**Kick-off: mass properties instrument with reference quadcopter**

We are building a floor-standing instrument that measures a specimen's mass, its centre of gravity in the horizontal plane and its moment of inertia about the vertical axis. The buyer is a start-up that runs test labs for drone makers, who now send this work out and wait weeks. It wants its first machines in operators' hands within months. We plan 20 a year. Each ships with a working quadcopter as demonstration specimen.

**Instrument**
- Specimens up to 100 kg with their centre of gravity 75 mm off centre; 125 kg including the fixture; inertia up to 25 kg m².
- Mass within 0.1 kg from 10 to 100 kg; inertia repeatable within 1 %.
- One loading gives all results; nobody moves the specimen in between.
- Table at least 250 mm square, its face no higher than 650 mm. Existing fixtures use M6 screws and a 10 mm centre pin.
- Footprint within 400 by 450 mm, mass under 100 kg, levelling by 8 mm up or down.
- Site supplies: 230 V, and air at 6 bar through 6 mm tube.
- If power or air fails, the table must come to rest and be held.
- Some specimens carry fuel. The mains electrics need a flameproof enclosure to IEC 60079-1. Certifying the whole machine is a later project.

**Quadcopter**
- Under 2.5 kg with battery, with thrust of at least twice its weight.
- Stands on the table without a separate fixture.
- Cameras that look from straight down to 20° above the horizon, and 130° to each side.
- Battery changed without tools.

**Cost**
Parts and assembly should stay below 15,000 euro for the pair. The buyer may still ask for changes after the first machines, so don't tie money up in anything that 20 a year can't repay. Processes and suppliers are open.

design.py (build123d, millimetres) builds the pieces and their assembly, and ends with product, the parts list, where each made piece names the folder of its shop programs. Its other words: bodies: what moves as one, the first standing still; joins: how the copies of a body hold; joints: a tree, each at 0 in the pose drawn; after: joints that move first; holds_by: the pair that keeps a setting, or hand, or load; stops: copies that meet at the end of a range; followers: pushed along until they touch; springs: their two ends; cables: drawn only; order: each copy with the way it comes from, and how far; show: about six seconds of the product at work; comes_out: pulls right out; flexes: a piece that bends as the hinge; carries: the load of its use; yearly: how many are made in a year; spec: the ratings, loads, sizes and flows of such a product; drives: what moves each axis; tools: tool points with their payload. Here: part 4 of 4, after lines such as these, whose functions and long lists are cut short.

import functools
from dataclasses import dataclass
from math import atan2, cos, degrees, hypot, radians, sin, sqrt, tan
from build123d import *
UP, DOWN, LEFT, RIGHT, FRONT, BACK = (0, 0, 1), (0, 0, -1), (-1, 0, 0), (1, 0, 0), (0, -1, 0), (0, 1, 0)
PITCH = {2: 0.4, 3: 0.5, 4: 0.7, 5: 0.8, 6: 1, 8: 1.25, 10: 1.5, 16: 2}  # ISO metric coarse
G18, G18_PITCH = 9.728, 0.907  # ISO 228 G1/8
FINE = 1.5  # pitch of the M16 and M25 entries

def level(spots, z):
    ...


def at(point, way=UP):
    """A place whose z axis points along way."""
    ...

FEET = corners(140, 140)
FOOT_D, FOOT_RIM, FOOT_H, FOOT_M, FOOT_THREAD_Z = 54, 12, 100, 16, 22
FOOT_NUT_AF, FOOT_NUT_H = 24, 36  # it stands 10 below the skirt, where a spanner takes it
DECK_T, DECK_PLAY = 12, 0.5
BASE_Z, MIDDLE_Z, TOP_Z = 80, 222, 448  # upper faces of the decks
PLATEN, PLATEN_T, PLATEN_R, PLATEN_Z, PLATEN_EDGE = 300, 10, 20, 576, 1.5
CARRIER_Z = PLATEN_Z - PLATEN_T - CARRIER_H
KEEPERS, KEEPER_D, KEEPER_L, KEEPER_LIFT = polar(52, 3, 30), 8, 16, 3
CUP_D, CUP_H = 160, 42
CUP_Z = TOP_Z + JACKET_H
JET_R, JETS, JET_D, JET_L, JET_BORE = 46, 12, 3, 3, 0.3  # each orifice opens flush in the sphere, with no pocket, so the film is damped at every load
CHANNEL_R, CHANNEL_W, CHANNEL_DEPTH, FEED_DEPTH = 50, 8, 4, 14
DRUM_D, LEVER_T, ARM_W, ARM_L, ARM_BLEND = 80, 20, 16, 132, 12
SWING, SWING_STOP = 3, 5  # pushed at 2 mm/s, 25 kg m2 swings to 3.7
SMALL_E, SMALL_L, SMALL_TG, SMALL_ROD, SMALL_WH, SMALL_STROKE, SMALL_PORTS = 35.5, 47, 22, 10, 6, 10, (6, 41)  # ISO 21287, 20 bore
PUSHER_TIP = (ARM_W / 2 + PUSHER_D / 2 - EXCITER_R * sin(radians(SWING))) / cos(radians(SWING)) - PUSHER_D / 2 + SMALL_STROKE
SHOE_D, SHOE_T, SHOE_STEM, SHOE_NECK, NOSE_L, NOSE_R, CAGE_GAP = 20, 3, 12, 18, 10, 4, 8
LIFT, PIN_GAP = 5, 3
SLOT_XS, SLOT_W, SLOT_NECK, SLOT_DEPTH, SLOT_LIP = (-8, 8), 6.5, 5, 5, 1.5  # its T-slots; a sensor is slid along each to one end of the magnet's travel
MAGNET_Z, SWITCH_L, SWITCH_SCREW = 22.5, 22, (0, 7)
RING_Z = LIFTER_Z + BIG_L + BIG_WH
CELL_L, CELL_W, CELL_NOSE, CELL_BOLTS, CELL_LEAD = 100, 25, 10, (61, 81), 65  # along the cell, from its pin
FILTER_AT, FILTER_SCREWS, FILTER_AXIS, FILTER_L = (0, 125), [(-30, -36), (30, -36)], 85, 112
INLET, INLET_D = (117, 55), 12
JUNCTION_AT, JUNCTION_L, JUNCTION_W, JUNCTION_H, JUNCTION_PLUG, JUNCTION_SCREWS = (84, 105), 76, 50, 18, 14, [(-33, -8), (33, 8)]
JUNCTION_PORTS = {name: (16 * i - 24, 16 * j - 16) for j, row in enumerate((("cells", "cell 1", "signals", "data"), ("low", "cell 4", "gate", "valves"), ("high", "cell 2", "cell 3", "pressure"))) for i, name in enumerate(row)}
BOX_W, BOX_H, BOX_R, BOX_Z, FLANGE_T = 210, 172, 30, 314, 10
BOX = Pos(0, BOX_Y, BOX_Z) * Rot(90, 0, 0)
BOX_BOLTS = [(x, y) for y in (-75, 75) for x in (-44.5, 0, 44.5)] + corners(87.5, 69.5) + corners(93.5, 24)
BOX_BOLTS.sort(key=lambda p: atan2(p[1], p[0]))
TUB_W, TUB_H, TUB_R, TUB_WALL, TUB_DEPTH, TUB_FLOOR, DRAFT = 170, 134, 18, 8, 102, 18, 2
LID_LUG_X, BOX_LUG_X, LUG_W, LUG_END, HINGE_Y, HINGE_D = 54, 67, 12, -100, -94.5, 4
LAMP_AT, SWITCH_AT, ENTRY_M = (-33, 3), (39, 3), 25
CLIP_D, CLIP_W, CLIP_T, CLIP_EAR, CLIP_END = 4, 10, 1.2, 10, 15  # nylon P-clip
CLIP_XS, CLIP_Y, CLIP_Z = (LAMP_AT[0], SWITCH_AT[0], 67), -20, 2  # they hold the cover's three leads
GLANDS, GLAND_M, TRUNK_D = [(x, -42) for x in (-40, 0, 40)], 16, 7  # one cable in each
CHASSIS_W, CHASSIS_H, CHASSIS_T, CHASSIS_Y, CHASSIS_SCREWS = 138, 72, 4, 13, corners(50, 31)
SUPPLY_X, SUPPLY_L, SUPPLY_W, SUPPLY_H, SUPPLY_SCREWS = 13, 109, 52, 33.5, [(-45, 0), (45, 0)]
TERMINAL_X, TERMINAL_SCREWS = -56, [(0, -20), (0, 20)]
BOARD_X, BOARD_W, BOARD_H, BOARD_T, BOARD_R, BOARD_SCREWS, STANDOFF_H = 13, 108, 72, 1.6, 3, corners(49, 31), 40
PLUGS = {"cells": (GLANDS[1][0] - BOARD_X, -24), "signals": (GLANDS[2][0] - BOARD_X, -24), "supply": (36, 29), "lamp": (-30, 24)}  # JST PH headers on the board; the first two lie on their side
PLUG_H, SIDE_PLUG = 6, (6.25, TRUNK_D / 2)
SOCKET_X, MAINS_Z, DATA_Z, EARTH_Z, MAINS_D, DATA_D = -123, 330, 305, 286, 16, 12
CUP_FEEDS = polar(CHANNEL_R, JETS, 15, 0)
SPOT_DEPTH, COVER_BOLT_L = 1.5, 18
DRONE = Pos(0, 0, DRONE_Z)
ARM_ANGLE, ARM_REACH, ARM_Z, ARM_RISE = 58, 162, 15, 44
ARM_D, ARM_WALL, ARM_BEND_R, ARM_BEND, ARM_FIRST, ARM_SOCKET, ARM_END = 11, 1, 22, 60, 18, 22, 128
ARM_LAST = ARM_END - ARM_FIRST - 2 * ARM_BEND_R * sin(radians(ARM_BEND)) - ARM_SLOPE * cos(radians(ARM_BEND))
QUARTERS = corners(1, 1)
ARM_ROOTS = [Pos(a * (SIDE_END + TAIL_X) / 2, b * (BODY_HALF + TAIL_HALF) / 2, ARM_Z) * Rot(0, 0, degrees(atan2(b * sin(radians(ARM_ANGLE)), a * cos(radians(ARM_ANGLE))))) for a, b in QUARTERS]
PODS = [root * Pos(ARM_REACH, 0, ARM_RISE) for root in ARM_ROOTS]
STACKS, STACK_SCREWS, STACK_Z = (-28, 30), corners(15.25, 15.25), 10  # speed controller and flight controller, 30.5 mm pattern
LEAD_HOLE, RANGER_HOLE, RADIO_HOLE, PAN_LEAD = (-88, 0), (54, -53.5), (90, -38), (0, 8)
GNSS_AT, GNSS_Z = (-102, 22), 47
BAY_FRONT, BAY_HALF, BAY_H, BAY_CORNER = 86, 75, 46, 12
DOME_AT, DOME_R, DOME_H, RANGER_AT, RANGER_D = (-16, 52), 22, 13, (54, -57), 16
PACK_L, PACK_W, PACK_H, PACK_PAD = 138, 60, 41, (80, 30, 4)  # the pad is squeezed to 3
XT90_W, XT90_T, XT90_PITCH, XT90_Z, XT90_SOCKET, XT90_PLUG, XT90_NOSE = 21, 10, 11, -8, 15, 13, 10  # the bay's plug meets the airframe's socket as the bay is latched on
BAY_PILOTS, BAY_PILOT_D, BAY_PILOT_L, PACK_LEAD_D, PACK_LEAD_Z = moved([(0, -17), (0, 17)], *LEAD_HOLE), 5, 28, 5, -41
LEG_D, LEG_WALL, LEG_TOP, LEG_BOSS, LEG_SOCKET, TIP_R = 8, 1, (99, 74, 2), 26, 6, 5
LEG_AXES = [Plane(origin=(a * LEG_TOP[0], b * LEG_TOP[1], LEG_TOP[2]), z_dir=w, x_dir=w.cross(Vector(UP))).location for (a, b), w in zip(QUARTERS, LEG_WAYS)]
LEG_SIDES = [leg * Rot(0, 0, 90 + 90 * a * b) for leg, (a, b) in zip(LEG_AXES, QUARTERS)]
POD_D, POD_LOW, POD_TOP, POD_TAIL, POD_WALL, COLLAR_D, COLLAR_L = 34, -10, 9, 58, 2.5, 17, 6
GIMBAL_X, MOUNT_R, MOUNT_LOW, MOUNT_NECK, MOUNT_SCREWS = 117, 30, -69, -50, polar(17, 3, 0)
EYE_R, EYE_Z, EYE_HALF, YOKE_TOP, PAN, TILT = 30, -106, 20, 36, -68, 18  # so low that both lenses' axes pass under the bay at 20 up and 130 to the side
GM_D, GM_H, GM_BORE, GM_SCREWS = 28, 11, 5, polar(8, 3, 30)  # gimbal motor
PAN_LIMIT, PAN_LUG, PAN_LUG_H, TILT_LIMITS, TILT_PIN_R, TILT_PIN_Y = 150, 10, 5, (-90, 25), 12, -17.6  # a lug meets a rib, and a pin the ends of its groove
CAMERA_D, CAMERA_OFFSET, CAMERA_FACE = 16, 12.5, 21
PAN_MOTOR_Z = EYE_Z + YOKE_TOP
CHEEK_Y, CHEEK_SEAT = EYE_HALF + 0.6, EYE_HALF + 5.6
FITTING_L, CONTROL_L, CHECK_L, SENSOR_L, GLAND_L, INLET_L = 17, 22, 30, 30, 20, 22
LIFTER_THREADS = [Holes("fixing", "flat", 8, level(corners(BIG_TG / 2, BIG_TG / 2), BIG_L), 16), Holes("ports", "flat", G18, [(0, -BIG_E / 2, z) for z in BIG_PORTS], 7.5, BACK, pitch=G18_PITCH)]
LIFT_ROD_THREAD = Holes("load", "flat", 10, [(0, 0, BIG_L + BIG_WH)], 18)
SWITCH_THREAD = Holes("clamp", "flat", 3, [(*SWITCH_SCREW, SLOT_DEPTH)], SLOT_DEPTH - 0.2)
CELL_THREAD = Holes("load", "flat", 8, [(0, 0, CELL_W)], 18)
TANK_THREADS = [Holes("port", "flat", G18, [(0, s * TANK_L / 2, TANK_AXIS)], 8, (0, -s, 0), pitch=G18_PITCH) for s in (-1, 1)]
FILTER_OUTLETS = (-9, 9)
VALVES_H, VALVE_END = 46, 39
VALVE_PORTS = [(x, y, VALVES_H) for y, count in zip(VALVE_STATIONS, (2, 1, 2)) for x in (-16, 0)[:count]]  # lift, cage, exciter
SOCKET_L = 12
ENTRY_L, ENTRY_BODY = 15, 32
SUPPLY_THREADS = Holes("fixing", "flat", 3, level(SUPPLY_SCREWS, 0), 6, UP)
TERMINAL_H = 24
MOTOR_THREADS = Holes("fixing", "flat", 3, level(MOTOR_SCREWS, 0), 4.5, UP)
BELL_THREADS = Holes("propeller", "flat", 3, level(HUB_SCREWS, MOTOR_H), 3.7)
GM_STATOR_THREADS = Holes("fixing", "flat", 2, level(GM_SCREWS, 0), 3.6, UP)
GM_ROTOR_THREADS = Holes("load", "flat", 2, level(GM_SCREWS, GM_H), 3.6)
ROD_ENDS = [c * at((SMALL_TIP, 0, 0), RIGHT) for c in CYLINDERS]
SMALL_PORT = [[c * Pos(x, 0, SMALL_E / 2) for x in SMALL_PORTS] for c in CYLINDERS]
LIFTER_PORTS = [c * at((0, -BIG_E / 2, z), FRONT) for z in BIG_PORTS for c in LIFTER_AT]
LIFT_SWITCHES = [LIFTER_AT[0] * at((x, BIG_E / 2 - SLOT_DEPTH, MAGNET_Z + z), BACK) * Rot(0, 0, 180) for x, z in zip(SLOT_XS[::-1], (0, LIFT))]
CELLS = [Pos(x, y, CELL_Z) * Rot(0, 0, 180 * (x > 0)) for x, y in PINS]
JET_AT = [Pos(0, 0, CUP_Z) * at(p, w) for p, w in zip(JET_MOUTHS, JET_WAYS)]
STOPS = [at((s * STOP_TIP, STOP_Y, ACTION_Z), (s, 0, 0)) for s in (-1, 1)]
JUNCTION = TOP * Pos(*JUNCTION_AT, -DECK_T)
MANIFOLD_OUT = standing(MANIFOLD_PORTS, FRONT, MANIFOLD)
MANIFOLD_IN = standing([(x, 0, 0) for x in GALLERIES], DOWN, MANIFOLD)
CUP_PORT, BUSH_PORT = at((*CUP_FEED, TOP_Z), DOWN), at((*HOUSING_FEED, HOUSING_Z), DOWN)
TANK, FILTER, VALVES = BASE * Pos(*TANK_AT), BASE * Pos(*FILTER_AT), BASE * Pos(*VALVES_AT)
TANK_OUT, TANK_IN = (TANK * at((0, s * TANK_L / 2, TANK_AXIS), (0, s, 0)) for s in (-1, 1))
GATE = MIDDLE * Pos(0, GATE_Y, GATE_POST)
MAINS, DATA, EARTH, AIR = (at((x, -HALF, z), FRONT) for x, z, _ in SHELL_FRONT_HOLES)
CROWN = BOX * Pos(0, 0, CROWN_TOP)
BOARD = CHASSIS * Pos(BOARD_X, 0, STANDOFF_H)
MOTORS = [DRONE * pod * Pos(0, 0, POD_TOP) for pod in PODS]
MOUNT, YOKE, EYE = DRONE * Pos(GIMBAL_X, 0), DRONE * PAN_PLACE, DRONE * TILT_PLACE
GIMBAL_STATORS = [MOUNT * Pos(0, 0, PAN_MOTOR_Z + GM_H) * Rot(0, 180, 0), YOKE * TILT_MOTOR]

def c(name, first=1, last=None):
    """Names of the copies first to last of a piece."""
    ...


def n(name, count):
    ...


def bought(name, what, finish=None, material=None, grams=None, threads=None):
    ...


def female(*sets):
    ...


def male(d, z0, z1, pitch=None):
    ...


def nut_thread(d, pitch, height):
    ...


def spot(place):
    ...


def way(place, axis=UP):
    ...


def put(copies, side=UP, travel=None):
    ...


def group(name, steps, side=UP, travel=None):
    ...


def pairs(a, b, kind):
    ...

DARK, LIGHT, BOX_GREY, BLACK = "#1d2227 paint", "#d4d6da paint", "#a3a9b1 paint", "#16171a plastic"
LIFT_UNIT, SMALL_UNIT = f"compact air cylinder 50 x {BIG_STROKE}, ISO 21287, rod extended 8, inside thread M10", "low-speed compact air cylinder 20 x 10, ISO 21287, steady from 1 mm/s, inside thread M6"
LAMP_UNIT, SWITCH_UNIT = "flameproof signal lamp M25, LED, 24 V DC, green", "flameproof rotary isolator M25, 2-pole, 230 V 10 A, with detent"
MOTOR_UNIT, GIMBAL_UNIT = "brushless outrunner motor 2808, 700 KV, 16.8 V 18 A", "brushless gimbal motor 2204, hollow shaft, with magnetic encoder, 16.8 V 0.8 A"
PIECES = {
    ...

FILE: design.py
    **bought("Lift cylinder", LIFT_UNIT, "aluminium", "aluminium", 485, female(*LIFTER_THREADS)), **bought("Lift cylinder rod", LIFT_UNIT, "stainless steel", "stainless steel", 88, female(LIFT_ROD_THREAD)),
    **bought("Lift switch", "magnetic T-slot cylinder sensor for short strokes, solid state, 3 wires, NPN, 4.5 to 28 V 10 mA", "black plastic", "PA6", 1, female(SWITCH_THREAD)),
    **bought("Load cell", "shear beam load cell 100 kg, 2 mV/V, 0.02%, 5 V", "stainless steel", "stainless steel", 420, female(CELL_THREAD)),
    **bought("Reservoir", "air reservoir 0.5 l, 16 bar, G1/8, on feet", "stainless steel", "stainless steel", 550, female(*TANK_THREADS)),
    **bought("Air preparation set", "air filter 5 um, coalescer 0.01 um and regulator with gauge, 10 bar, 6 mm tube", "light grey plastic", "aluminium", 520),
    **bought("Valve terminal", "pneumatic valve terminal, two solenoid valves 5/2 and one 3/2, encapsulated coils (Ex m) 24 V DC 1 W each, multipole plug", "aluminium", "aluminium", 420),
    **bought("Check valve", "push-in check valve G1/8, 6 mm tube, 10 bar", "nickel", "brass", 20, male(G18, 0, -6, G18_PITCH)),
    **bought("Reservoir fitting", "miniature push-in fitting G1/8, 4 mm tube, 10 bar", "nickel", "brass", 9, male(G18, 0, -6, G18_PITCH)),
    **bought("Manifold inlet", "miniature push-in fitting M6, 4 mm tube, 10 bar", "nickel", "brass", 6, male(6, 0, -5)),
    **bought("Tube fitting", "miniature push-in fitting M5, 4 mm tube, 10 bar", "nickel", "brass", 4, male(5, 0, -4)),
    **bought("Exciter throttle", "low-speed one-way needle flow control M5, 4 mm tube, straight, 10 bar", "nickel", "brass", 6, male(5, 0, -4)),
    **bought("Pressure switch", "miniature pressure switch M5, 4 bar, 24 V", "nickel", "brass", 25, male(5, 0, -4)),
    **bought("Silencer", "sintered air silencer M5", "bronze", "bronze", 3, male(5, 0, -4)),
    **bought("Flow control", "one-way flow control G1/8, 4 mm tube, straight, 10 bar", "nickel", "brass", 15, male(G18, 0, -6, G18_PITCH)),
    **bought("Air inlet", "push-in bulkhead fitting M12 x 1, 6 mm tube, 10 bar", "brass", "brass", 26, male(INLET_D, 0, -INLET_L, 1)),
    **bought("Mains socket", "explosion-protected circular power connector M16 with potted leads, 2 poles and earth, panel, 250 V 10 A", "nickel", "brass", 20, male(MAINS_D, 0, -SOCKET_L, FINE)),
    **bought("Data socket", "circular connector M12 A, 4 pins, panel, front mount", "nickel", "brass", 12, male(DATA_D, 0, -SOCKET_L, 1)),
    **bought("Earth terminal", "earth terminal M6 with knurled head", "brass", "brass", 13, male(6, 0, -SOCKET_L)),
    **bought("Earth washer", "toothed lock washer M6, DIN 6797", "zinc steel", "steel", 0.4),
    **bought("Mains socket nut", "panel nut M16 x 1.5", "nickel", "brass", 3, nut_thread(MAINS_D, FINE, 3)), **bought("Panel nut", "panel nut M12 x 1", "nickel", "brass", 2, nut_thread(DATA_D, 1, 3)),
    **bought("Drive pin", "grooved pin with round head 2 x 5, ISO 8746", "stainless steel", "stainless steel", 0.2),
    **bought("Cover seal", "O-ring 170 x 2.4, silicone", "red rubber", "silicone", 3),
    **bought("Cable clip", "nylon P-clip 4 mm, 10 wide, M4, black", "black plastic", "PA6", 0.55),
    **bought("Gland", "flameproof barrier cable gland M16 x 1.5, for one cable of 5 to 8", "nickel", "brass", 38, male(GLAND_M, 0, -12, FINE)),
    **bought("Lamp body", LAMP_UNIT, "#0c7a4a plastic", "aluminium", 45, male(ENTRY_M, 0, -ENTRY_L, FINE)), **bought("Lamp lens", LAMP_UNIT, "#12e088 plastic", "PC", 7),
    **bought("Isolator", SWITCH_UNIT, BOX_GREY, "aluminium", 60, male(ENTRY_M, 0, -ENTRY_L, FINE)), **bought("Isolator handle", SWITCH_UNIT, "#b9bec4 paint", "aluminium", 16),
    **bought("Power supply", "encapsulated power supply 230 V to 24 V 60 W, 2.5 A, screw terminals", "black plastic", "PBT", 280, female(SUPPLY_THREADS)),
    **bought("Terminal block", "terminal block, 3 poles, with fuse T2A 250 V and earth foot", "grey plastic", "PA6", 30),
    **bought("Battery", "lithium polymer pack 4S 14.8 V 8000 mAh, with protection board and thermistor", "blue plastic", "lithium polymer", 740),
    **bought("Battery connector", "XT90 connector, male, 90 A", "yellow plastic", "PA6", 7), **bought("Battery plug", "XT90 connector, female, 90 A", "yellow plastic", "PA6", 7),
    **bought("Bay latch", "draw latch 22 x 40", "blackened steel", "stainless steel", 12),
    **bought("Speed controller", "four-channel brushless speed controller, 16.8 V 4 x 30 A, 5 V output, 30.5 mm holes", "black plastic", "FR4", 20),
    **bought("Flight controller", "flight controller with inertial unit, receiver and 2 x 1 A gimbal driver, 16.8 V in, 5 V 3 A regulator, 30.5 mm holes", "blue plastic", "FR4", 12),
    **bought("GNSS antenna", "helical GNSS antenna with receiver, 5 V", "#2a2e33 plastic", "ABS", 10), **bought("Radio antenna", "sleeve antenna 2.4 GHz for an 8 mm leg", "#2a2e33 plastic", "ABS", 7),
    **bought("Range finder", "laser range finder module 16 mm, 5 V", "black plastic", "ABS", 5), **bought("Leg tip", "rubber end cap for 8 mm tube", "black rubber", "rubber", 1),
    **bought("Red lamp", "LED navigation lamp, red, 5 V 0.5 W", "#ff2a48 plastic", "PC", 1), **bought("Green lamp", "LED navigation lamp, green, 5 V 0.5 W", "#5cf58c plastic", "PC", 1),
    **bought("Motor stator", MOTOR_UNIT, "black paint", "aluminium", 34, female(MOTOR_THREADS)), **bought("Motor bell", MOTOR_UNIT, "black paint", "aluminium", 24, female(BELL_THREADS)),
    **bought("Propeller CCW", "propeller 12 x 4.5 inch, anticlockwise", "#7f858b plastic", "PA6-GF30", 13), **bought("Propeller CW", "propeller 12 x 4.5 inch, clockwise", "#7f858b plastic", "PA6-GF30", 13),
    **bought("Gimbal stator", GIMBAL_UNIT, "black paint", "aluminium", 14, female(GM_STATOR_THREADS)), **bought("Gimbal rotor", GIMBAL_UNIT, "black paint", "aluminium", 11, female(GM_ROTOR_THREADS)),
    **bought("Camera", "camera module with lens, 16 mm barrel, 5 V", "#08090c plastic", "glass", 6),
}
for name in ("Body screw", "Motor screw", "Propeller screw", "Tilt stator screw", "Cover screw", "Platen screw", "Pivot pin", "Tilt stop pin"):
    PIECES[name]["finish"] = "blackened steel"
for name in ("Cover bolt", "Strip screw", "Hinge pin"):
    PIECES[name]["finish"] = "stainless steel"
PIECES["Bush circlip"]["flexible"] = True

PROPELLERS = ["Propeller CCW-1", "Propeller CW-1", "Propeller CCW-2", "Propeller CW-2"]
LAMPS = n("Red lamp", 2) + n("Green lamp", 2)
FOUR = (1, 2, 3, 4)
LEVEL_TURN, LOCK_TURN = 1800, 360 * (BASE_Z - DECK_T - FOOT_NUT_H - FOOT_THREAD_Z) / PITCH[FOOT_M]
FOOT_OUT = 360 * ((FOOT_H - BASE_Z + DECK_T + FOOT_NUT_H) / PITCH[FOOT_M] + 1)  # a turn more than all the thread in and above the nut
BOLTS, BOLT_OUT, LID_OPEN = range(1, len(BOX_BOLTS) + 1), 360 * (COVER_BOLT_L - FLANGE_T + SPOT_DEPTH) / PITCH[6], 97.5
CAGES = {"right cage": 2, "left cage": 3}  # their small cylinders


def station_steps(k):
    end = ROD_ENDS[k - 1]
    tool = [put(c("Pusher"), way(end), 30)] if k == 1 else [put(c("Cage spring", k - 1), way(end), 30), put(c("Cage shoe", k - 1), way(end), 30)]
    ports = c("Tube fitting", 10 + k) + (c("Exciter throttle") if k == 1 else c("Silencer", k - 1))
    return [{"put": c("Cylinder bracket", k)}, put(c("Small cylinder", k) + c("Small cylinder rod", k), way(end)), put(c("Cylinder screw", 4 * k - 3, 4 * k), way(end, DOWN), 20), *tool, put(ports, UP, 20)]


def pod_steps(k):
    return [{"put": c("Motor pod", k)}, put(c("Motor stator", k) + c("Motor bell", k), UP, 30), put(c("Motor screw", 4 * k - 3, 4 * k), DOWN, 30), put([LAMPS[k - 1]], way(PODS[k - 1], RIGHT), 20), put(c("Pod cap", k), DOWN, 20)]


EYE_STEPS = [{"put": c("Camera shell")}, put(c("Pivot outer ring") + c("Pivot inner ring"), way(EYE, BACK), 50), put(n("Camera", 2), way(EYE, RIGHT), 30),
             *group("tilt drive", [{"put": c("Camera cap")}, put(c("Gimbal stator", 2) + c("Gimbal rotor", 2), way(EYE, BACK), 20), put(n("Tilt rotor screw", 3), way(EYE, FRONT), 15)], way(EYE, BACK), 30)]
GIMBAL_STEPS = [{"put": c("Gimbal yoke")}, put(c("Gimbal stator") + c("Gimbal rotor"), UP, 20), put(n("Pan rotor screw", 3), DOWN, 70), *group("eye", EYE_STEPS, DOWN, 70),
                put(n("Tilt stator screw", 3), way(YOKE, BACK), 20), put(c("Pivot pin") + c("Tilt stop pin"), way(YOKE, FRONT), 20), put(c("Gimbal mount"), UP, 30), put(n("Pan stator screw", 3), UP, 70)]
DRONE_STEPS = [{"put": c("Airframe")}, put(c("Speed controller") + c("Flight controller"), UP, 40), put(n("Stack screw", 8), UP, 30), put(c("Battery pad") + c("Battery connector") + c("Range finder"), DOWN, 20),
               *[put(c("Arm", k), way(ARM_ROOTS[k - 1], RIGHT), 40) for k in FOUR], *[s for k in FOUR for s in group(f"pod {k}", pod_steps(k), way(PODS[k - 1], RIGHT), 40)],
               *group("gimbal", GIMBAL_STEPS, DOWN, 40), put(c("Body screw", 5, 7), UP, 30),
               *group("top", [{"put": c("Canopy")}, put(c("GNSS antenna"), UP, 20)], UP, 90), put(n("Body screw", 4), DOWN, 30),
               *group("bay", [{"put": c("Battery bay")}, put(c("Battery") + c("Battery plug"), UP, 60)], DOWN, 110),
               put(c("Bay latch"), FRONT, 20), put(c("Body screw", 8, 9), FRONT, 20), put(c("Bay latch", 2), BACK, 20), put(c("Body screw", 10, 11), BACK, 20),
               *[put(c("Leg", k), way(LEG_AXES[k - 1]), 40) for k in FOUR], *[put(c("Leg screw", 2 * k - 1, 2 * k), way(LEG_SIDES[k - 1], RIGHT), 15) for k in FOUR],
               put(c("Radio antenna"), way(LEG_AXES[0]), 160), *[put(c("Leg tip", k), way(LEG_AXES[k - 1]), 20) for k in FOUR],
               put(PROPELLERS, UP, 20), put(n("Propeller screw", 8), UP, 20)]
SPINDLE_STEPS = [{"put": c("Shaft")}, put(c("Clocking dowel"), UP, 15), put(c("Rotor"), UP, 20), put(c("Clocking dowel", 2, 3), UP, 15),
                 *group("spring", [{"put": c("Torsion rod")}, put(c("Rod flange"), UP, 50)], UP, 420), put(n("Shaft screw", 4), UP, 60)]
HEAD_STEPS = [{"put": c("Top deck")}, *[put(c("Lift cylinder", k) + c("Lift cylinder rod", k), DOWN, 30) for k in (1, 2, 3)], put(n("Lift cylinder screw", 12), UP, 35),
              put(c("Flow control") + c("Flow control", 4), LEFT, 12), put(c("Flow control", 2, 3) + c("Flow control", 5, 6), BACK, 12), put(n("Lift switch", 2), DOWN, 45), put(n("Lift switch screw", 2), RIGHT, 15),
              put(c("Junction box"), DOWN, 20), put(n("Junction screw", 2), DOWN, 45),
              put(c("Air jacket"), UP, 20), put(c("Tube fitting", 15), DOWN, 30), put(c("Inner seal") + c("Outer seal"), UP, 15),
              *group("cup", [{"put": c("Bearing cup")}, *[put(c("Restrictor", k), way(jet, DOWN), 10) for k, jet in enumerate(JET_AT, 1)]], UP, 20), put(n("Cup screw", 6), DOWN, 60),
              put(n("Cable bush", 4), UP, 20), put(n("Cover pillar", 4), UP, 20), put(n("Pillar screw", 4), DOWN, 30)]
BUSH_STEPS = [{"put": c("Bush housing")}, put(n("Bush seal", 2), UP, 50), put(c("Air bush"), UP, 50), put(c("Bush circlip"), UP, 15), put(c("Tube fitting", 14), DOWN, 15)]
STOP_STEPS = [{"put": c("Stop bracket")}, *[s for k, stop in enumerate(STOPS, 1) for s in (put(c("Stop screw", k), way(stop), 30), put(c("Stop nut", k), way(stop), 30), put(c("Stop buffer", k), way(stop, DOWN), 8))]]
MIDDLE_STEPS = [{"put": c("Middle deck")}, *group("lower bearing", BUSH_STEPS, UP, 70), put(n("Box rail", 2), UP, 20), put(n("Deck screw", 8), UP, 25),
                *group("station 1", station_steps(1), UP, 60), *group("stops", STOP_STEPS, UP, 60),
                *group("air manifold", [{"put": c("Manifold")}, put(n("Manifold inlet", 4), DOWN, 15), put(n("Tube fitting", 10) + c("Pressure switch"), FRONT, 15)], UP, 30), put(n("Manifold screw", 2), DOWN, 25),
                put(n("Bracket screw", 2) + c("Bracket screw", 7, 8), UP, 50), put(n("Gate post", 2), UP, 15)]
SCALE_STEPS = [{"put": c("Lift ring")}, put(n("Guide bush", 3), UP, 30), put(n("Overload nut", 4), UP, 15), put(n("Overload stop", 4), UP, 40), put(n("Cell pedestal", 4), UP, 20), put(n("Load cell", 4), UP, 20),
               put(n("Cell screw", 8), UP, 70), put(n("Cell pin", 4), UP, 25), put(n("Pin ball", 4), UP, 15)]
BOX_STEPS = [{"put": c("Control box")}, put(n("Gland", 3), BACK, 20),
             *group("chassis", [{"put": c("Mounting plate")}, put(n("Standoff", 4), BACK, 50), put(c("Power supply") + c("Terminal block"), FRONT, 50), put(n("Supply screw", 2), BACK, 15), put(n("Terminal screw", 2), FRONT, 30)], FRONT, 100),
             put(n("Plate screw", 4), FRONT, 100), put(c("Controller board"), FRONT, 60), put(n("Board screw", 4), FRONT, 60)]
LID_STEPS = [{"put": c("Box cover")}, put(c("Cover seal"), BACK, 15), put(n("Cable clip", 3), BACK, 15), put(n("Clip screw", 3), BACK, 20), put(c("Lamp body") + c("Lamp lens"), FRONT, 45), put(c("Isolator") + c("Isolator handle"), FRONT, 45),
             put(c("Rating plate") + c("Warning plate") + c("Switch legend"), FRONT, 30), put(n("Drive pin", 2), FRONT, 15)]
# The spindle goes down through the cup and the lever into the bush when the frame is bolted up; the cage follows, and then the rod is clamped at zero.
# Tubes and cables are laid before the shell, and the box's two trunks are potted on the bench and plug into the junction box; neither is a step here
ORDER = [{"put": c("Base deck")}, put(n("Foot nut", 4), DOWN, 15), put(n("Foot", 4), DOWN, 50), put(n("Lower post", 4), UP, 20), put(n("Post washer", 4), DOWN, 10), put(n("Post screw", 4), DOWN, 35),
         put(c("Anchor drum"), UP, 20), *group("anchor", [{"put": c("Chuck plate")}, put(c("Diaphragm"), UP, 10), put(c("Rod chuck"), UP, 10), put(n("Chuck screw", 4), UP, 45)], UP, 30),
         put(c("Diaphragm ring"), UP, 50), put(n("Anchor screw", 6), UP, 75),
         *group("tank", [{"put": c("Reservoir")}, put(c("Check valve"), BACK, 15), put(c("Reservoir fitting"), FRONT, 15)], UP, 150), put(c("Air preparation set") + c("Valve terminal"), UP, 150), put(n("Service screw", 8), UP, 130),
         put(n("Post stud", 4), UP, 35), *group("middle", MIDDLE_STEPS, UP, 80), put(n("Upper post", 4), UP, 40),
         *group("head", HEAD_STEPS, UP, 80), put(c("Post washer", 5, 8), UP, 15), put(c("Post screw", 5, 8), UP, 40),
         put(c("Lever"), FRONT, 300), *group("spindle", SPINDLE_STEPS, UP, 420), put(c("Lever set screw"), FRONT, 30), put(c("Rotor retainer"), UP, 30), put(n("Retainer screw", 6), UP, 30),
         *group("station 2", station_steps(2), RIGHT, 140), *group("station 3", station_steps(3), LEFT, 140), *[{"put": c("Bracket screw", k, k + 1), "path": [[0, 0, 20], [side * 60, 0, 0]]} for k, side in ((3, 1), (5, -1))], put(n("Jaw screw", 2), RIGHT, 20),
         put(c("Optical gate"), BACK, 30), put(c("Gate screw", 3, 4), UP, 15), {"put": c("Flag"), "path": [[0, -10, 0], [0, 0, 20], [0, 90, 0]]}, {"put": n("Gate screw", 2), "path": [[0, 0, 20], [0, 70, 0]]},
         *group("scale", SCALE_STEPS, UP, 110), put(n("Guide post", 3), UP, 80), put(n("Ring screw", 3), UP, 70),
         *group("seat", [{"put": c("Seat spider")}, put(n("Seat post", 4), UP, 15), put(n("Seat ball", 4), UP, 20)], UP, 40), put(n("Spider screw", 6), UP, 30),
         *group("skin", [{"put": c("Shell")}, put(n("Clinch nut", 6), FRONT, 10), put(n("Socket tag", 2) + c("Air tag"), FRONT, 10)], UP, 540), put(n("Shell screw", 4), BACK, 20), put(n("Band post", 2), UP, 20), put(n("Band post screw", 4), UP, 110),
         put(c("Air inlet") + c("Mains socket") + c("Data socket") + c("Earth terminal"), FRONT, 30),
         *[{"put": c(name), "path": [[0, 22, 0], [-SOCKET_X, 0, 0], [0, -60, 0]]} for name in ("Mains socket nut", "Panel nut", "Earth washer", "Earth nut")], {"put": c("Panel nut", 2), "path": [[0, 24, 0], [0, 0, -25], [0, -60, 0]]},
         *group("box", BOX_STEPS, FRONT, 130), put(n("Box screw", 4), BACK, 20), *group("lid", LID_STEPS, FRONT, 50), put(c("Hinge pin"), LEFT, 30), put(c("Hinge pin", 2), RIGHT, 30), put(n("Cover bolt", 14), FRONT, 25),
         put(c("Rear panel"), BACK, 20), put(n("Panel screw", 6), BACK, 15),
         put(c("Band half"), FRONT, 180), put(c("Band half", 2), BACK, 180), put(c("Seam strip"), RIGHT, 15), put(n("Strip screw", 2), RIGHT, 20), put(c("Seam strip", 2), LEFT, 15), put(c("Strip screw", 3, 4), LEFT, 20),
         put(c("Top cover"), UP, 40), put(n("Cover screw", 4), UP, 20),
         put(c("Carrier"), UP, 40), put(n("Keeper", 3), UP, 55),
         *group("table", [{"put": c("Platen")}, put(n("Anvil", 4) + n("Vee dowel", 8), DOWN, 15)], UP, 20), put(n("Platen screw", 4), UP, 30), *group("quadcopter", DRONE_STEPS, UP, 40)]

AIRCRAFT = [*c("Airframe"), *c("Canopy"), *c("Battery bay"), *c("Battery"), *c("Battery pad"), *c("Battery connector"), *c("Battery plug"), *n("Bay latch", 2), *n("Body screw", 11), *c("Speed controller"), *c("Flight controller"), *n("Stack screw", 8), *c("GNSS antenna"),
            *c("Radio antenna"), *c("Range finder"), *n("Arm", 4), *n("Leg", 4), *n("Leg screw", 8), *n("Leg tip", 4), *n("Motor pod", 4), *n("Pod cap", 4), *LAMPS, *n("Motor stator", 4), *n("Motor screw", 16),
            *c("Gimbal mount"), *c("Gimbal stator"), *n("Pan stator screw", 3)]


# ================================================================ cables and air lines
# The ties that hold the runs to posts and decks aren't drawn, and a cable of several cores is one line
CABLE_BEND = 3.5  # radius, in diameters
BLUE, GREY, JET, EARTH_GREEN = "blue plastic", "grey plastic", "black rubber", "green-yellow plastic"


def cable(d, finish, points, bodies=("frame",)):
    """Straight runs between rounded corners. The bodies carry the points in turn, and the last one carries the rest."""
    points = [Vector(p) for p in points]
    ways = [(b - a).normalized() for a, b in zip(points, points[1:])]
    marks = [(0, points[0], ways[0])]
    for k, (before, after) in enumerate(zip(ways, ways[1:]), 1):
        lead = CABLE_BEND * d * tan(radians(before.get_angle(after) / 2))
        marks += [(k, points[k] - before * lead, before), (k, points[k] + after * lead, after)]
    marks.append((len(ways), points[-1], ways[-1]))
    marks = [a for a, b in zip(marks, marks[1:]) if (a[1] - b[1]).length > 1.1] + marks[-1:]
    return {"d": d, "finish": finish, "through": [[bodies[min(k, len(bodies) - 1)], [round(v, 2) for v in p], [round(v, 4) for v in w]] for k, p, w in marks]}


def route(start, moves, end):
    """Corners from one port to another. A move such as z150 runs along that axis to this coordinate, a bare letter to the end's."""
    points = [list(start.position)]
    for move in moves.split():
        k = "xyz".index(move[0])
        points.append(points[-1].copy())
        points[-1][k] = float(move[1:] or list(end.position)[k])
    return [tuple(p) for p in points]


def within(frame, *points):
    return [(frame * Pos(*p)).position for p in points]


def mouth(fitting_place, length):
    return fitting_place * Pos(0, 0, length)


def tail(fitting_place, length, aside=0):
    return fitting_place * at((0, -aside, -length), DOWN)


def gland(k):
    return BOX * at((*GLANDS[k], -TUB_DEPTH - GLAND_L), DOWN)


def junction(name):
    return JUNCTION * at((*JUNCTION_PORTS[name], -JUNCTION_H - JUNCTION_PLUG), DOWN)


def over_plug(name, height):
    """The last two corners of a lead that comes down on the board from this height in the box."""
    x, y, z = (BOX.inverse() * BOARD * Pos(*PLUGS[name], BOARD_T + PLUG_H)).position
    return within(BOX, (x, y, height), (x, y, z))


def signal(name, d, start, moves, bodies=("frame",)):
    return cable(d, GREY, route(start, moves, junction(name)), bodies)


def trunk(name, moves, k):
    """A screened multicore cable from the junction box through gland k to its header on the board."""
    x, y, z = (BOX.inverse() * BOARD * Pos(*PLUGS[name], BOARD_T) * Pos(0, -SIDE_PLUG[0], SIDE_PLUG[1])).position
    return cable(TRUNK_D, GREY, [*route(junction(name), moves, gland(k))[:-1], *within(BOX, (*GLANDS[k], z), (x, y, z))])


OUTLET = [mouth(p, FITTING_L) for p in MANIFOLD_OUT[:-1]]
GALLERY = [mouth(p, FITTING_L) for p in MANIFOLD_IN]
CONTROL = [mouth(p, CONTROL_L) for p in LIFTER_PORTS]
VALVE = [VALVES * Pos(*p) for p in VALVE_PORTS]
FILTERED = [FILTER * at((-FILTER_L / 2, y, FILTER_AXIS), LEFT) for y in FILTER_OUTLETS]
CELL_PORT = [cell * at((CELL_LEAD, -a * b * CELL_W / 2, CELL_W / 2), (0, -a * b, 0)) for cell, (a, b) in zip(CELLS, QUARTERS)]
AIR_LINES = [cable(d, BLUE, route(*line)) for d, *line in (
    (6, tail(AIR, INLET_L), "y-102 z y x", FILTER * at((FILTER_L / 2, 0, FILTER_AXIS), RIGHT)),  # supply
    (6, FILTERED[0], "x-84 z96 x z156 y z", VALVES * Pos(0, VALVE_END, VALVES_H)),
    (6, FILTERED[1], "x z y", mouth(TANK_IN, CHECK_L)),
    (4, mouth(TANK_OUT, FITTING_L), "y-122 z184 x y z", GALLERY[3]),  # air bearings
    (4, OUTLET[8], "y94 x-80 z150 x y z", mouth(BUSH_PORT, FITTING_L)),
    (4, OUTLET[9], "y z284 x z", mouth(CUP_PORT, FITTING_L)),
    (4, VALVE[0], "z146 y x z", GALLERY[0]),  # lift down
    (4, OUTLET[0], "y74 x-140 z y36 x y", CONTROL[4]),
    (4, OUTLET[1], "y76 z x68 y36 x y", CONTROL[5]),
    (4, OUTLET[2], "y98 z396 y144 z y x", CONTROL[3]),
    (4, VALVE[1], "z154 x y z", GALLERY[1]),  # lift up
    (4, OUTLET[3], "y68 x-134 z x y", CONTROL[1]),
    (4, OUTLET[4], "y76 z x y", CONTROL[2]),
    (4, OUTLET[5], "y98 z298 y144 z y x", CONTROL[0]),
    (4, VALVE[2], "z146 x46 y98 x y z", GALLERY[2]),  # cage off
    (4, OUTLET[6], "y70 x-111 z308 x y z", mouth(SMALL_PORT[2][1], FITTING_L)),
    (4, OUTLET[7], "y32 z308 x y z", mouth(SMALL_PORT[1][1], FITTING_L)),
    (4, VALVE[3], "z146 x128 z198 x y120 z308 y z", mouth(SMALL_PORT[0][0], FITTING_L)),  # exciter
    (4, VALVE[4], "z146 y-12 x144 y-44 x96 z316 y x z", mouth(SMALL_PORT[0][1], FITTING_L)),
)]
SWITCH_TAILS = [s * Pos(0, -SWITCH_L / 2, SLOT_DEPTH / 2) for s in LIFT_SWITCHES]
SIGNALS = [
    signal("data", 4, tail(DATA, SOCKET_L), "y-50 z364 x y z"),
    signal("valves", 4, VALVES * Pos(0, -VALVE_END, VALVES_H), "z160 x140 z356 x y z"),
    signal("cell 1", 3, CELL_PORT[3], "y-142 z416 x52 y34 z381 x y z", ("scale", "frame")),
    signal("cell 2", 3, CELL_PORT[2], "y142 z374 x y z", ("scale", "frame")),
    signal("cell 3", 3, CELL_PORT[1], "y142 z382 x y z", ("scale", "frame")),
    signal("cell 4", 3, CELL_PORT[0], "y-142 z422 y40 z368 y x z", ("scale", "frame")),
    signal("gate", 3, GATE * Pos(0, 6, 18), "z340 x y z"),
    signal("pressure", 3, mouth(MANIFOLD_OUT[-1], SENSOR_L), "y84 z326 y x z"),
    signal("low", 3, SWITCH_TAILS[0], "z374 x z"),
    signal("high", 3, SWITCH_TAILS[1], "z374 x z"),
    trunk("cells", "z345 y-30.5 x z y", 1),
    trunk("signals", "z333 y-30.5 x z y", 2),
]
UNDER_LID, UNDER_BOARD = CLIP_Z - CLIP_T - CLIP_D / 2, -63
MAINS_WIRES = [
    cable(6, JET, [*route(tail(MAINS, SOCKET_L), "y-124 z384 x y-28 z y", gland(0)), *within(BOX, (*GLANDS[0], UNDER_BOARD), (TERMINAL_X, CHASSIS_Y - 15, UNDER_BOARD))]),
    cable(2.5, EARTH_GREEN, route(tail(MAINS, SOCKET_L, 6), "y-143 x-141 z x y", tail(EARTH, SOCKET_L))),
    # the cover's leads cross along its hinge, where they twist as it opens
    cable(CLIP_D, JET, within(BOX, (TERMINAL_X - 6, 24, TUB_FLOOR - TUB_DEPTH + CHASSIS_T + TERMINAL_H), *level([(TERMINAL_X - 6, 24), (TERMINAL_X - 6, -52), (SWITCH_AT[0], -52), (SWITCH_AT[0], SWITCH_AT[1] - 11)], UNDER_LID)),
          ["frame"] * 3 + ["lid"]),
    cable(CLIP_D, JET, within(BOX, *level([(SWITCH_AT[0] + 11, SWITCH_AT[1]), (CLIP_XS[2], SWITCH_AT[1]), (CLIP_XS[2], -53)], UNDER_LID), (-28, -53, -18), (-28, -53, UNDER_BOARD), (-28, CHASSIS_Y - SUPPLY_W / 2, UNDER_BOARD)),
          ["lid"] * 3 + ["frame"]),
    cable(3, GREY, [*within(BOX, (SUPPLY_X + SUPPLY_L / 2 - 11, 25, UNDER_BOARD), (71, 25, UNDER_BOARD), (71, 25, -24)), *over_plug("supply", -24)]),
    cable(CLIP_D, GREY, [*within(BOX, (LAMP_AT[0], LAMP_AT[1] - 10.5, UNDER_LID), (LAMP_AT[0], -44, UNDER_LID), (18, -44, UNDER_LID), (18, 37, UNDER_LID)), *over_plug("lamp", UNDER_LID)], ["lid"] * 2 + ["frame"]),
]


def along_arm(k, outward, drop=0):
    """Corners through an arm, from inside the body to its pod; two follow each bend."""
    aside, turns = outward * QUARTERS[k][0] * QUARTERS[k][1], [radians(ARM_BEND * f) for f in (0.25, 0.75)]
    low, high = ((ARM_BEND_R + side * drop) / cos(turns[0]) for side in (1, -1))
    return within(DRONE * ARM_ROOTS[k], (outward * tan(radians(ARM_ANGLE / 2)) - 50, aside, -drop), *[(ARM_FIRST + low * sin(t), aside, ARM_BEND_R - low * cos(t)) for t in turns],
                  *[(ARM_END - ARM_LAST - high * sin(t), aside, ARM_RISE - ARM_BEND_R + high * cos(t)) for t in turns[::-1]])


CORE_D, CORE_PITCH, LAMP_DROP = 2.4, 2.5, 2  # 1.5 mm2 in PTFE; the lamp's lead lies under the three cores
STACK_TOP, PAN_LEAD_END = STACK_Z + 5, PAN_MOTOR_Z + GM_H
ON_TABLE, TO_YOKE, TO_EYE = ["table"], ["table"] * 3 + ["yoke"], ["table"] * 3 + ["yoke"] * 4 + ["eye"]
DRONE_WIRES = [
    *[cable(PACK_LEAD_D, finish, within(DRONE, *run), ON_TABLE) for finish, y in (("red rubber", -XT90_PITCH / 2), (JET, XT90_PITCH / 2))
      for run in ([(-PACK_L / 2, y, PACK_LEAD_Z), (LEAD_HOLE[0], y, PACK_LEAD_Z), (LEAD_HOLE[0], y, XT90_Z - XT90_PLUG)],
                  [(LEAD_HOLE[0], y, XT90_Z + XT90_SOCKET), (LEAD_HOLE[0], y, 26), (-62, y, 26), (STACKS[0] - 11, y, STACK_TOP + 0.5)])],
    *[cable(2, finish, within(DRONE, (STACKS[0] + 11, y, STACK_TOP), (STACKS[1] - 10, y, STACK_TOP)), ON_TABLE) for finish, y in (("red rubber", -3), (JET, 0), (GREY, 3))],  # 14.8 V, its return, and the signals
    *[cable(CORE_D, JET, [*within(DRONE, (STACKS[0] + (7 - j) * a, 20 * b, STACK_TOP), (STACKS[0] + (7 - j) * a, (32 + j) * b, STACK_TOP)), *along_arm(k, j),
                          *within(DRONE * PODS[k], (-2, j * a * b, 0), (-2, j * a * b, POD_TOP))], ON_TABLE) for k, (a, b) in enumerate(QUARTERS) for j in (-CORE_PITCH, 0, CORE_PITCH)],
    *[cable(1.5, GREY, [*within(DRONE, (STACKS[0] + 7 * a, 20 * b, STACK_TOP - LAMP_DROP), (STACKS[0] + 7 * a, 32 * b, STACK_TOP - LAMP_DROP)), *along_arm(k, 0, LAMP_DROP), *within(DRONE * PODS[k], (POD_D / 2 - 7, 0, -LAMP_DROP))], ON_TABLE)
      for k, (a, b) in enumerate(QUARTERS)],
    cable(2, GREY, within(DRONE, (*GNSS_AT, GNSS_Z - 10), (*GNSS_AT, 27), (STACKS[1] - 4, 10, 27), (STACKS[1] - 4, 10, STACK_Z + 7)), ON_TABLE),
    cable(1.5, GREY, within(DRONE, (*RANGER_AT, 4 - BAY_H), (*RANGER_AT, -30), (*RANGER_HOLE, -12), (*RANGER_HOLE, 24), (STACKS[1], -10, 24), (STACKS[1], -10, STACK_Z + 7)), ON_TABLE),
    cable(1.5, JET, [*within(DRONE, (STACKS[1] + 6, -6, STACK_Z + 7), (STACKS[1] + 6, -6, 24), (*RADIO_HOLE, 24), (*RADIO_HOLE, -9), (98, -66, -18)), *within(DRONE * LEG_AXES[0], (0, 5.5, LEG_BOSS + 4))], ON_TABLE),
    cable(1.5, JET, within(DRONE, (STACKS[1] + 10, PAN_LEAD[1], STACK_TOP), (GIMBAL_X, PAN_LEAD[1], STACK_TOP), (GIMBAL_X, PAN_LEAD[1], PAN_LEAD_END)), ON_TABLE),
    *[cable(1.4, JET, [*within(DRONE, (STACKS[1] + 10, side, STACK_TOP), (GIMBAL_X, side, STACK_TOP), (GIMBAL_X, side, -5)), *within(YOKE, (-side, 0, 33), (-side, 12, 31.6), (-side, 23.5, 21)), *end], bodies)
      for side, end, bodies in ((0.8, within(YOKE, (-0.8, 23.5, 14), (-0.8, CHEEK_Y, 9)), TO_YOKE), (-0.8, [*within(YOKE, (0.8, 23.5, 0)), *within(EYE, (0.8, 0, 0), (CAMERA_FACE - 13, -2, 9))], TO_EYE))],
    cable(1.4, JET, within(EYE, (CAMERA_FACE - 13, -3, CAMERA_OFFSET), (2, -3, CAMERA_OFFSET), (2, -3, -CAMERA_OFFSET), (CAMERA_FACE - 13, -3, -CAMERA_OFFSET)), ["eye"]),
]

product = {
    "name": "Mass properties instrument with quadcopter specimen",
    "yearly": 20,
    "pieces": PIECES,
    "bodies": {
        "frame": c("Base deck"),
        "spindle": [*c("Rotor"), *c("Shaft"), *n("Shaft screw", 4), *n("Clocking dowel", 3), *c("Rod flange"), *c("Torsion rod"), *c("Seat spider"), *n("Spider screw", 6), *n("Seat post", 4), *n("Seat ball", 4), *n("Keeper", 3),
                    *c("Lever"), *c("Lever set screw"), *c("Flag"), *n("Gate screw", 2)],
        "table": [*c("Platen"), *n("Anvil", 4), *n("Platen screw", 4), *c("Carrier"), *n("Vee dowel", 8), *AIRCRAFT],
        "scale": [*c("Lift ring"), *n("Lift cylinder rod", 3), *n("Ring screw", 3), *n("Guide bush", 3), *n("Cell pedestal", 4), *n("Load cell", 4), *n("Cell screw", 8), *n("Cell pin", 4), *n("Pin ball", 4), *n("Overload stop", 4), *n("Overload nut", 4)],
        "pusher": c("Small cylinder rod") + c("Pusher"),
        **{f"{name} shoe": c("Small cylinder rod", k) + c("Cage shoe", k - 1) for name, k in CAGES.items()},
        "lid": [*c("Box cover"), *c("Cover seal"), *n("Cable clip", 3), *n("Clip screw", 3), *c("Lamp body"), *c("Lamp lens"), *c("Isolator"), *c("Rating plate"), *c("Warning plate"), *n("Drive pin", 2), *c("Switch legend")],
        "handle": c("Isolator handle"),
        **{f"bolt {k}": c("Cover bolt", k) for k in BOLTS},
        **{f"foot {k}": c("Foot", k) for k in FOUR}, **{f"lock nut {k}": c("Foot nut", k) for k in FOUR},
        **{f"airscrew {k}": [*c("Motor bell", k), PROPELLERS[k - 1], *c("Propeller screw", 2 * k - 1, 2 * k)] for k in FOUR},
        "yoke": [*c("Gimbal yoke"), *c("Gimbal rotor"), *n("Pan rotor screw", 3), *c("Gimbal stator", 2), *n("Tilt stator screw", 3), *c("Pivot pin"), *c("Tilt stop pin"), *c("Pivot inner ring")],
        "eye": [*c("Camera shell"), *c("Camera cap"), *c("Gimbal rotor", 2), *n("Tilt rotor screw", 3), *c("Pivot outer ring"), *n("Camera", 2)],
    },
    # The screws of spindle, rod chuck, cylinder rods and quadcopter also have thread locker; battery pad, rating plate, legend and tags are self-adhesive
    "joins": [*pairs(n("Anvil", 4), c("Platen"), "press"), *pairs(n("Seat ball", 4), n("Seat post", 4), "press"), *pairs(n("Seat post", 4), c("Seat spider"), "press"), *pairs(n("Vee dowel", 8), c("Platen"), "glue"),
              *pairs(n("Clocking dowel", 3), c("Shaft") + 2 * c("Rotor"), "press"), *pairs(c("Torsion rod"), c("Rod flange"), "press"), *pairs(c("Rod chuck"), c("Torsion rod"), "clamp"), *pairs(n("Restrictor", JETS), c("Bearing cup"), "press"),
              *pairs(n("Guide bush", 3), c("Lift ring"), "press"), *pairs(n("Pin ball", 4), n("Cell pin", 4), "press"), *pairs(n("Stop buffer", 2), n("Stop screw", 2), "glue"),
              *pairs(n("Hinge pin", 2), c("Control box"), "press"), *pairs(n("Standoff", 4), c("Mounting plate"), "press"), *pairs(n("Clinch nut", 6), c("Shell"), "press"), *pairs(n("Cable bush", 4), c("Top deck"), "glue"),
              *pairs(n("Drive pin", 2), c("Box cover"), "press"), *pairs(c("Rating plate") + c("Switch legend"), c("Box cover"), "glue"), *pairs(n("Socket tag", 2) + c("Air tag"), c("Shell"), "glue"),
              *pairs(n("Leg tip", 4), c("Platen"), "rests"), *pairs(n("Leg tip", 4), n("Leg", 4), "glue"), *pairs(n("Leg", 4) + n("Arm", 4) + c("Battery pad") + c("Battery connector"), c("Airframe"), "glue"), *pairs(n("Motor pod", 4), n("Arm", 4), "glue"),
              *pairs(n("Pod cap", 4), n("Motor pod", 4), "glue"), *pairs(LAMPS, n("Motor pod", 4), "glue"), *pairs(c("GNSS antenna"), c("Canopy"), "glue"),
              *pairs(c("Radio antenna"), c("Leg"), "glue"), *pairs(c("Range finder"), c("Airframe"), "glue"), *pairs(c("Battery plug"), c("Battery bay"), "glue"), *pairs(n("Camera", 2) + c("Camera cap") + c("Pivot outer ring"), c("Camera shell"), "glue"),
              *pairs(c("Pivot pin") + c("Tilt stop pin"), c("Gimbal yoke"), "glue"), *pairs(c("Pivot inner ring"), c("Pivot pin"), "press")],
    "joints": [
        {"name": "swing", "type": "hinge", "on": "frame", "moves": "spindle", "at": [0, 0, CUP_Z + CUP_H], "axis": UP, "range": [-SWING_STOP, SWING_STOP], "flexes": "Torsion rod-1"},  # the rod twists; its lower end stands still
        # The table isn't guided: its four vees leave their balls, and the keepers stand 1 clear all round
        {"name": "unseat", "type": "slide", "on": "spindle", "moves": "table", "at": [0, 0, CARRIER_Z], "axis": UP, "range": [0, KEEPER_LIFT]},
        {"name": "lift", "type": "slide", "on": "frame", "moves": "scale", "at": [0, 0, RING_Z], "axis": UP, "range": [0, LIFT]},
        {"name": "exciter", "type": "slide", "on": "frame", "moves": "pusher", "at": spot(ROD_ENDS[0]), "axis": way(ROD_ENDS[0]), "range": [0, SMALL_STROKE], "after": {"swing": SWING}},
        *[{"name": name, "type": "slide", "on": "frame", "moves": f"{name} shoe", "at": spot(ROD_ENDS[k - 1]), "axis": way(ROD_ENDS[k - 1]), "range": [0, CAGE_GAP]} for name, k in CAGES.items()],
        *[{"name": f"unbolt {k}", "type": "screw", "on": "frame", "moves": f"bolt {k}", "at": spot(BOX * Pos(*BOX_BOLTS[k - 1])), "axis": FRONT, "pitch": PITCH[6], "range": [0, BOLT_OUT], "comes_out": True} for k in BOLTS],
        {"name": "cover", "type": "hinge", "on": "frame", "moves": "lid", "at": spot(BOX * Pos(0, HINGE_Y, -FLANGE_T / 2)), "axis": RIGHT, "range": [0, LID_OPEN],
         "after": {f"unbolt {k}": BOLT_OUT for k in BOLTS}, "holds_by": ["Cover bolt-1", "Box cover-1"]},
        {"name": "isolator", "type": "hinge", "on": "lid", "moves": "handle", "at": spot(CROWN * Pos(*SWITCH_AT)), "axis": BACK, "range": [0, 90], "holds_by": ["Isolator handle-1", "Isolator-1"]},
        *[{"name": f"level {k}", "type": "screw", "on": "frame", "moves": f"foot {k}", "at": [*FEET[k - 1], BASE_Z], "axis": DOWN, "pitch": PITCH[FOOT_M], "range": [-LEVEL_TURN, FOOT_OUT], "comes_out": True,
           "after": {f"lock {k}": LEVEL_TURN}} for k in FOUR],
        *[{"name": f"lock {k}", "type": "screw", "on": f"foot {k}", "moves": f"lock nut {k}", "at": [*FEET[k - 1], BASE_Z - DECK_T], "axis": DOWN, "pitch": PITCH[FOOT_M], "range": [0, LOCK_TURN]} for k in FOUR],
        *[{"name": f"propeller {k}", "type": "hinge", "on": "table", "moves": f"airscrew {k}", "at": spot(MOTORS[k - 1]), "axis": UP} for k in FOUR],
        {"name": "pan", "type": "hinge", "on": "table", "moves": "yoke", "at": spot(GIMBAL_STATORS[0]), "axis": UP, "range": [-PAN_LIMIT - PAN, PAN_LIMIT - PAN]},
        {"name": "tilt", "type": "hinge", "on": "yoke", "moves": "eye", "at": spot(EYE), "axis": way(YOKE, FRONT), "range": [limit - TILT for limit in TILT_LIMITS]},
    ],
    "followers": [{"joint": "unseat", "between": ["Anvil-1", "Pin ball-1"], "toward": -1}],
    "stops": [{"joint": "swing", "at": SWING_STOP, "between": ["Lever-1", "Stop buffer-1"]}, {"joint": "swing", "at": -SWING_STOP, "between": ["Lever-1", "Stop buffer-2"]},
              {"joint": "lift", "at": LIFT, "between": ["Guide bush-1", "Guide post-1"]}, {"joint": "cover", "at": LID_OPEN, "between": ["Box cover-1", "Shell-1"]},
              *[{"joint": name, "at": CAGE_GAP, "between": [f"Cage shoe-{k - 1}", "Lever-1"]} for name, k in CAGES.items()],
              *[{"joint": "pan", "at": side * PAN_LIMIT - PAN, "between": ["Gimbal yoke-1", "Gimbal mount-1"]} for side in (-1, 1)],
              *[{"joint": "tilt", "at": limit - TILT, "between": ["Camera shell-1", "Tilt stop pin-1"]} for limit in TILT_LIMITS]],
    "springs": [{"copy": f"Cage spring-{k - 1}", "from": ["frame", spot(ROD_ENDS[k - 1] * Pos(0, 0, -SMALL_WH))], "to": [f"{name} shoe", spot(ROD_ENDS[k - 1] * Pos(0, 0, SHOE_NECK))]} for name, k in CAGES.items()],
    "drives": [  # cylinders at 5 bar; a cage cylinder pulls its shoe off against the spring
        {"joint": "lift", "by": ["Lift cylinder-1", "Lift cylinder rod-1"], "rated": 2650, "peak": 2945, "speed": 4},  # all three cylinders together, on one valve
        {"joint": "exciter", "by": ["Small cylinder-1", "Small cylinder rod-1"], "rated": 140, "peak": 157, "speed": 300},  # its return; the throttle sets the push to 2 mm/s
        *[{"joint": name, "by": [f"Small cylinder-{k}", f"Small cylinder rod-{k}"], "rated": 105, "peak": 118, "speed": 30} for name, k in CAGES.items()],
        *[{"joint": f"propeller {k}", "by": [f"Motor stator-{k}", f"Motor bell-{k}"], "rated": 0.12, "peak": 0.22, "speed": 42000} for k in FOUR],
        *[{"joint": name, "by": [f"Gimbal stator-{k}", f"Gimbal rotor-{k}"], "rated": 0.02, "peak": 0.03, "speed": 120} for k, name in enumerate(("pan", "tilt"), 1)],
    ],
    "tools": [{"on": "Platen-1", "at": [0, 0, PLATEN_Z], "payload_kg": 100}],
    "carries": [{"on": ["Platen-1"], "newtons": 1230}],
    # 230 V, 1 A: mains socket, gland 1, fused terminal block, isolator, power supply. Earth: socket to the shell's stud, to the box through the terminal block's foot,
    #   and on to the cover by the third core of the isolator's lead.
    # 24 V, 2.5 A from the power supply to the board: three valve coils (42 mA each) and the lamp (20 mA), each on a transistor.
    # 5 V, 0.5 A from the board's converter: optical gate, pressure switch and two lift switches, fed through resettable fuses and read through limiting resistors; RS-485 to the data socket.
    #   These and the valves plug into the junction box, and share its signal trunk (gland 3).
    # 5 V, 65 mA from the board's linear regulator, behind limiting resistors and a zener clamp: four load cells (14 mA each) and their bridge converters, by the screened cell trunk (gland 2).
    # Air, 5 bar: inlet, filter and regulator, then check valve and reservoir to both bearings, and the valve terminal to lift, cage and exciter.
    #   The isolator is the stop: with the valves dead the springs close the cage, and the reservoir keeps the bearings afloat meanwhile.
    # Quadcopter, 14.8 V, 75 A at most, from its pack by 6 mm2 leads and the 90 A connector: four motors (18 A each, three cores of 1.5 mm2 through each arm) on the speed controller,
    #   which also gives 5 V, 0.4 A to the four lamps, and passes 14.8 V, 2.5 A on to the flight controller. That one drives both gimbal motors (0.8 A each) from the pack's voltage,
    #   and its own 5 V, 3 A regulator feeds GNSS, range finder, radio, and the encoders and cameras through the hollow shafts.
    "cables": AIR_LINES + SIGNALS + MAINS_WIRES + DRONE_WIRES,
    "order": ORDER,
    "show": [
        {"move": {**{f"propeller {k}": 720 * (-1) ** (k + 1) for k in FOUR}, "pan": 110, "tilt": -70, **dict.fromkeys(CAGES, CAGE_GAP)}, "seconds": 1.5},
        {"move": {"lift": LIFT, "pan": 0, "tilt": 0}, "seconds": 1},
        {"move": {"lift": 0}, "seconds": 0.6},
        {"move": {**dict.fromkeys(CAGES, 0), "exciter": PUSHER_TIP - ARM_W / 2}, "seconds": 0.4},
        {"move": {"exciter": SMALL_STROKE, "swing": SWING}, "seconds": 0.5},
        {"move": {"exciter": 0}, "seconds": 0.05},
        *[{"move": {"swing": SWING * side}, "seconds": 0.22} for side in (-1, 1) * 4],
        {"move": {"swing": 0, **dict.fromkeys(CAGES, CAGE_GAP)}, "seconds": 0.4},
    ],
    "spec": {"grams": 85000,
             "volts": 230, "watts": 60,
             "loads": [{"on": "Platen-1", "newtons": 981, "way": DOWN, "at": [0, -75, PLATEN_Z]}],  # the rated specimen at its rated offset
             "flows": [{"of": "air", "bar": 5, "in": spot(mouth(MANIFOLD_IN[3], 8)), "out": spot(mouth(MANIFOLD_OUT[9], 8)), "bore": 2},
                       {"of": "air", "bar": 5, "in": spot(mouth(CUP_PORT, 8)), "out": [*CUP_FEEDS[9][:2], CUP_Z + FEED_DEPTH / 2], "bore": 2}]},
}
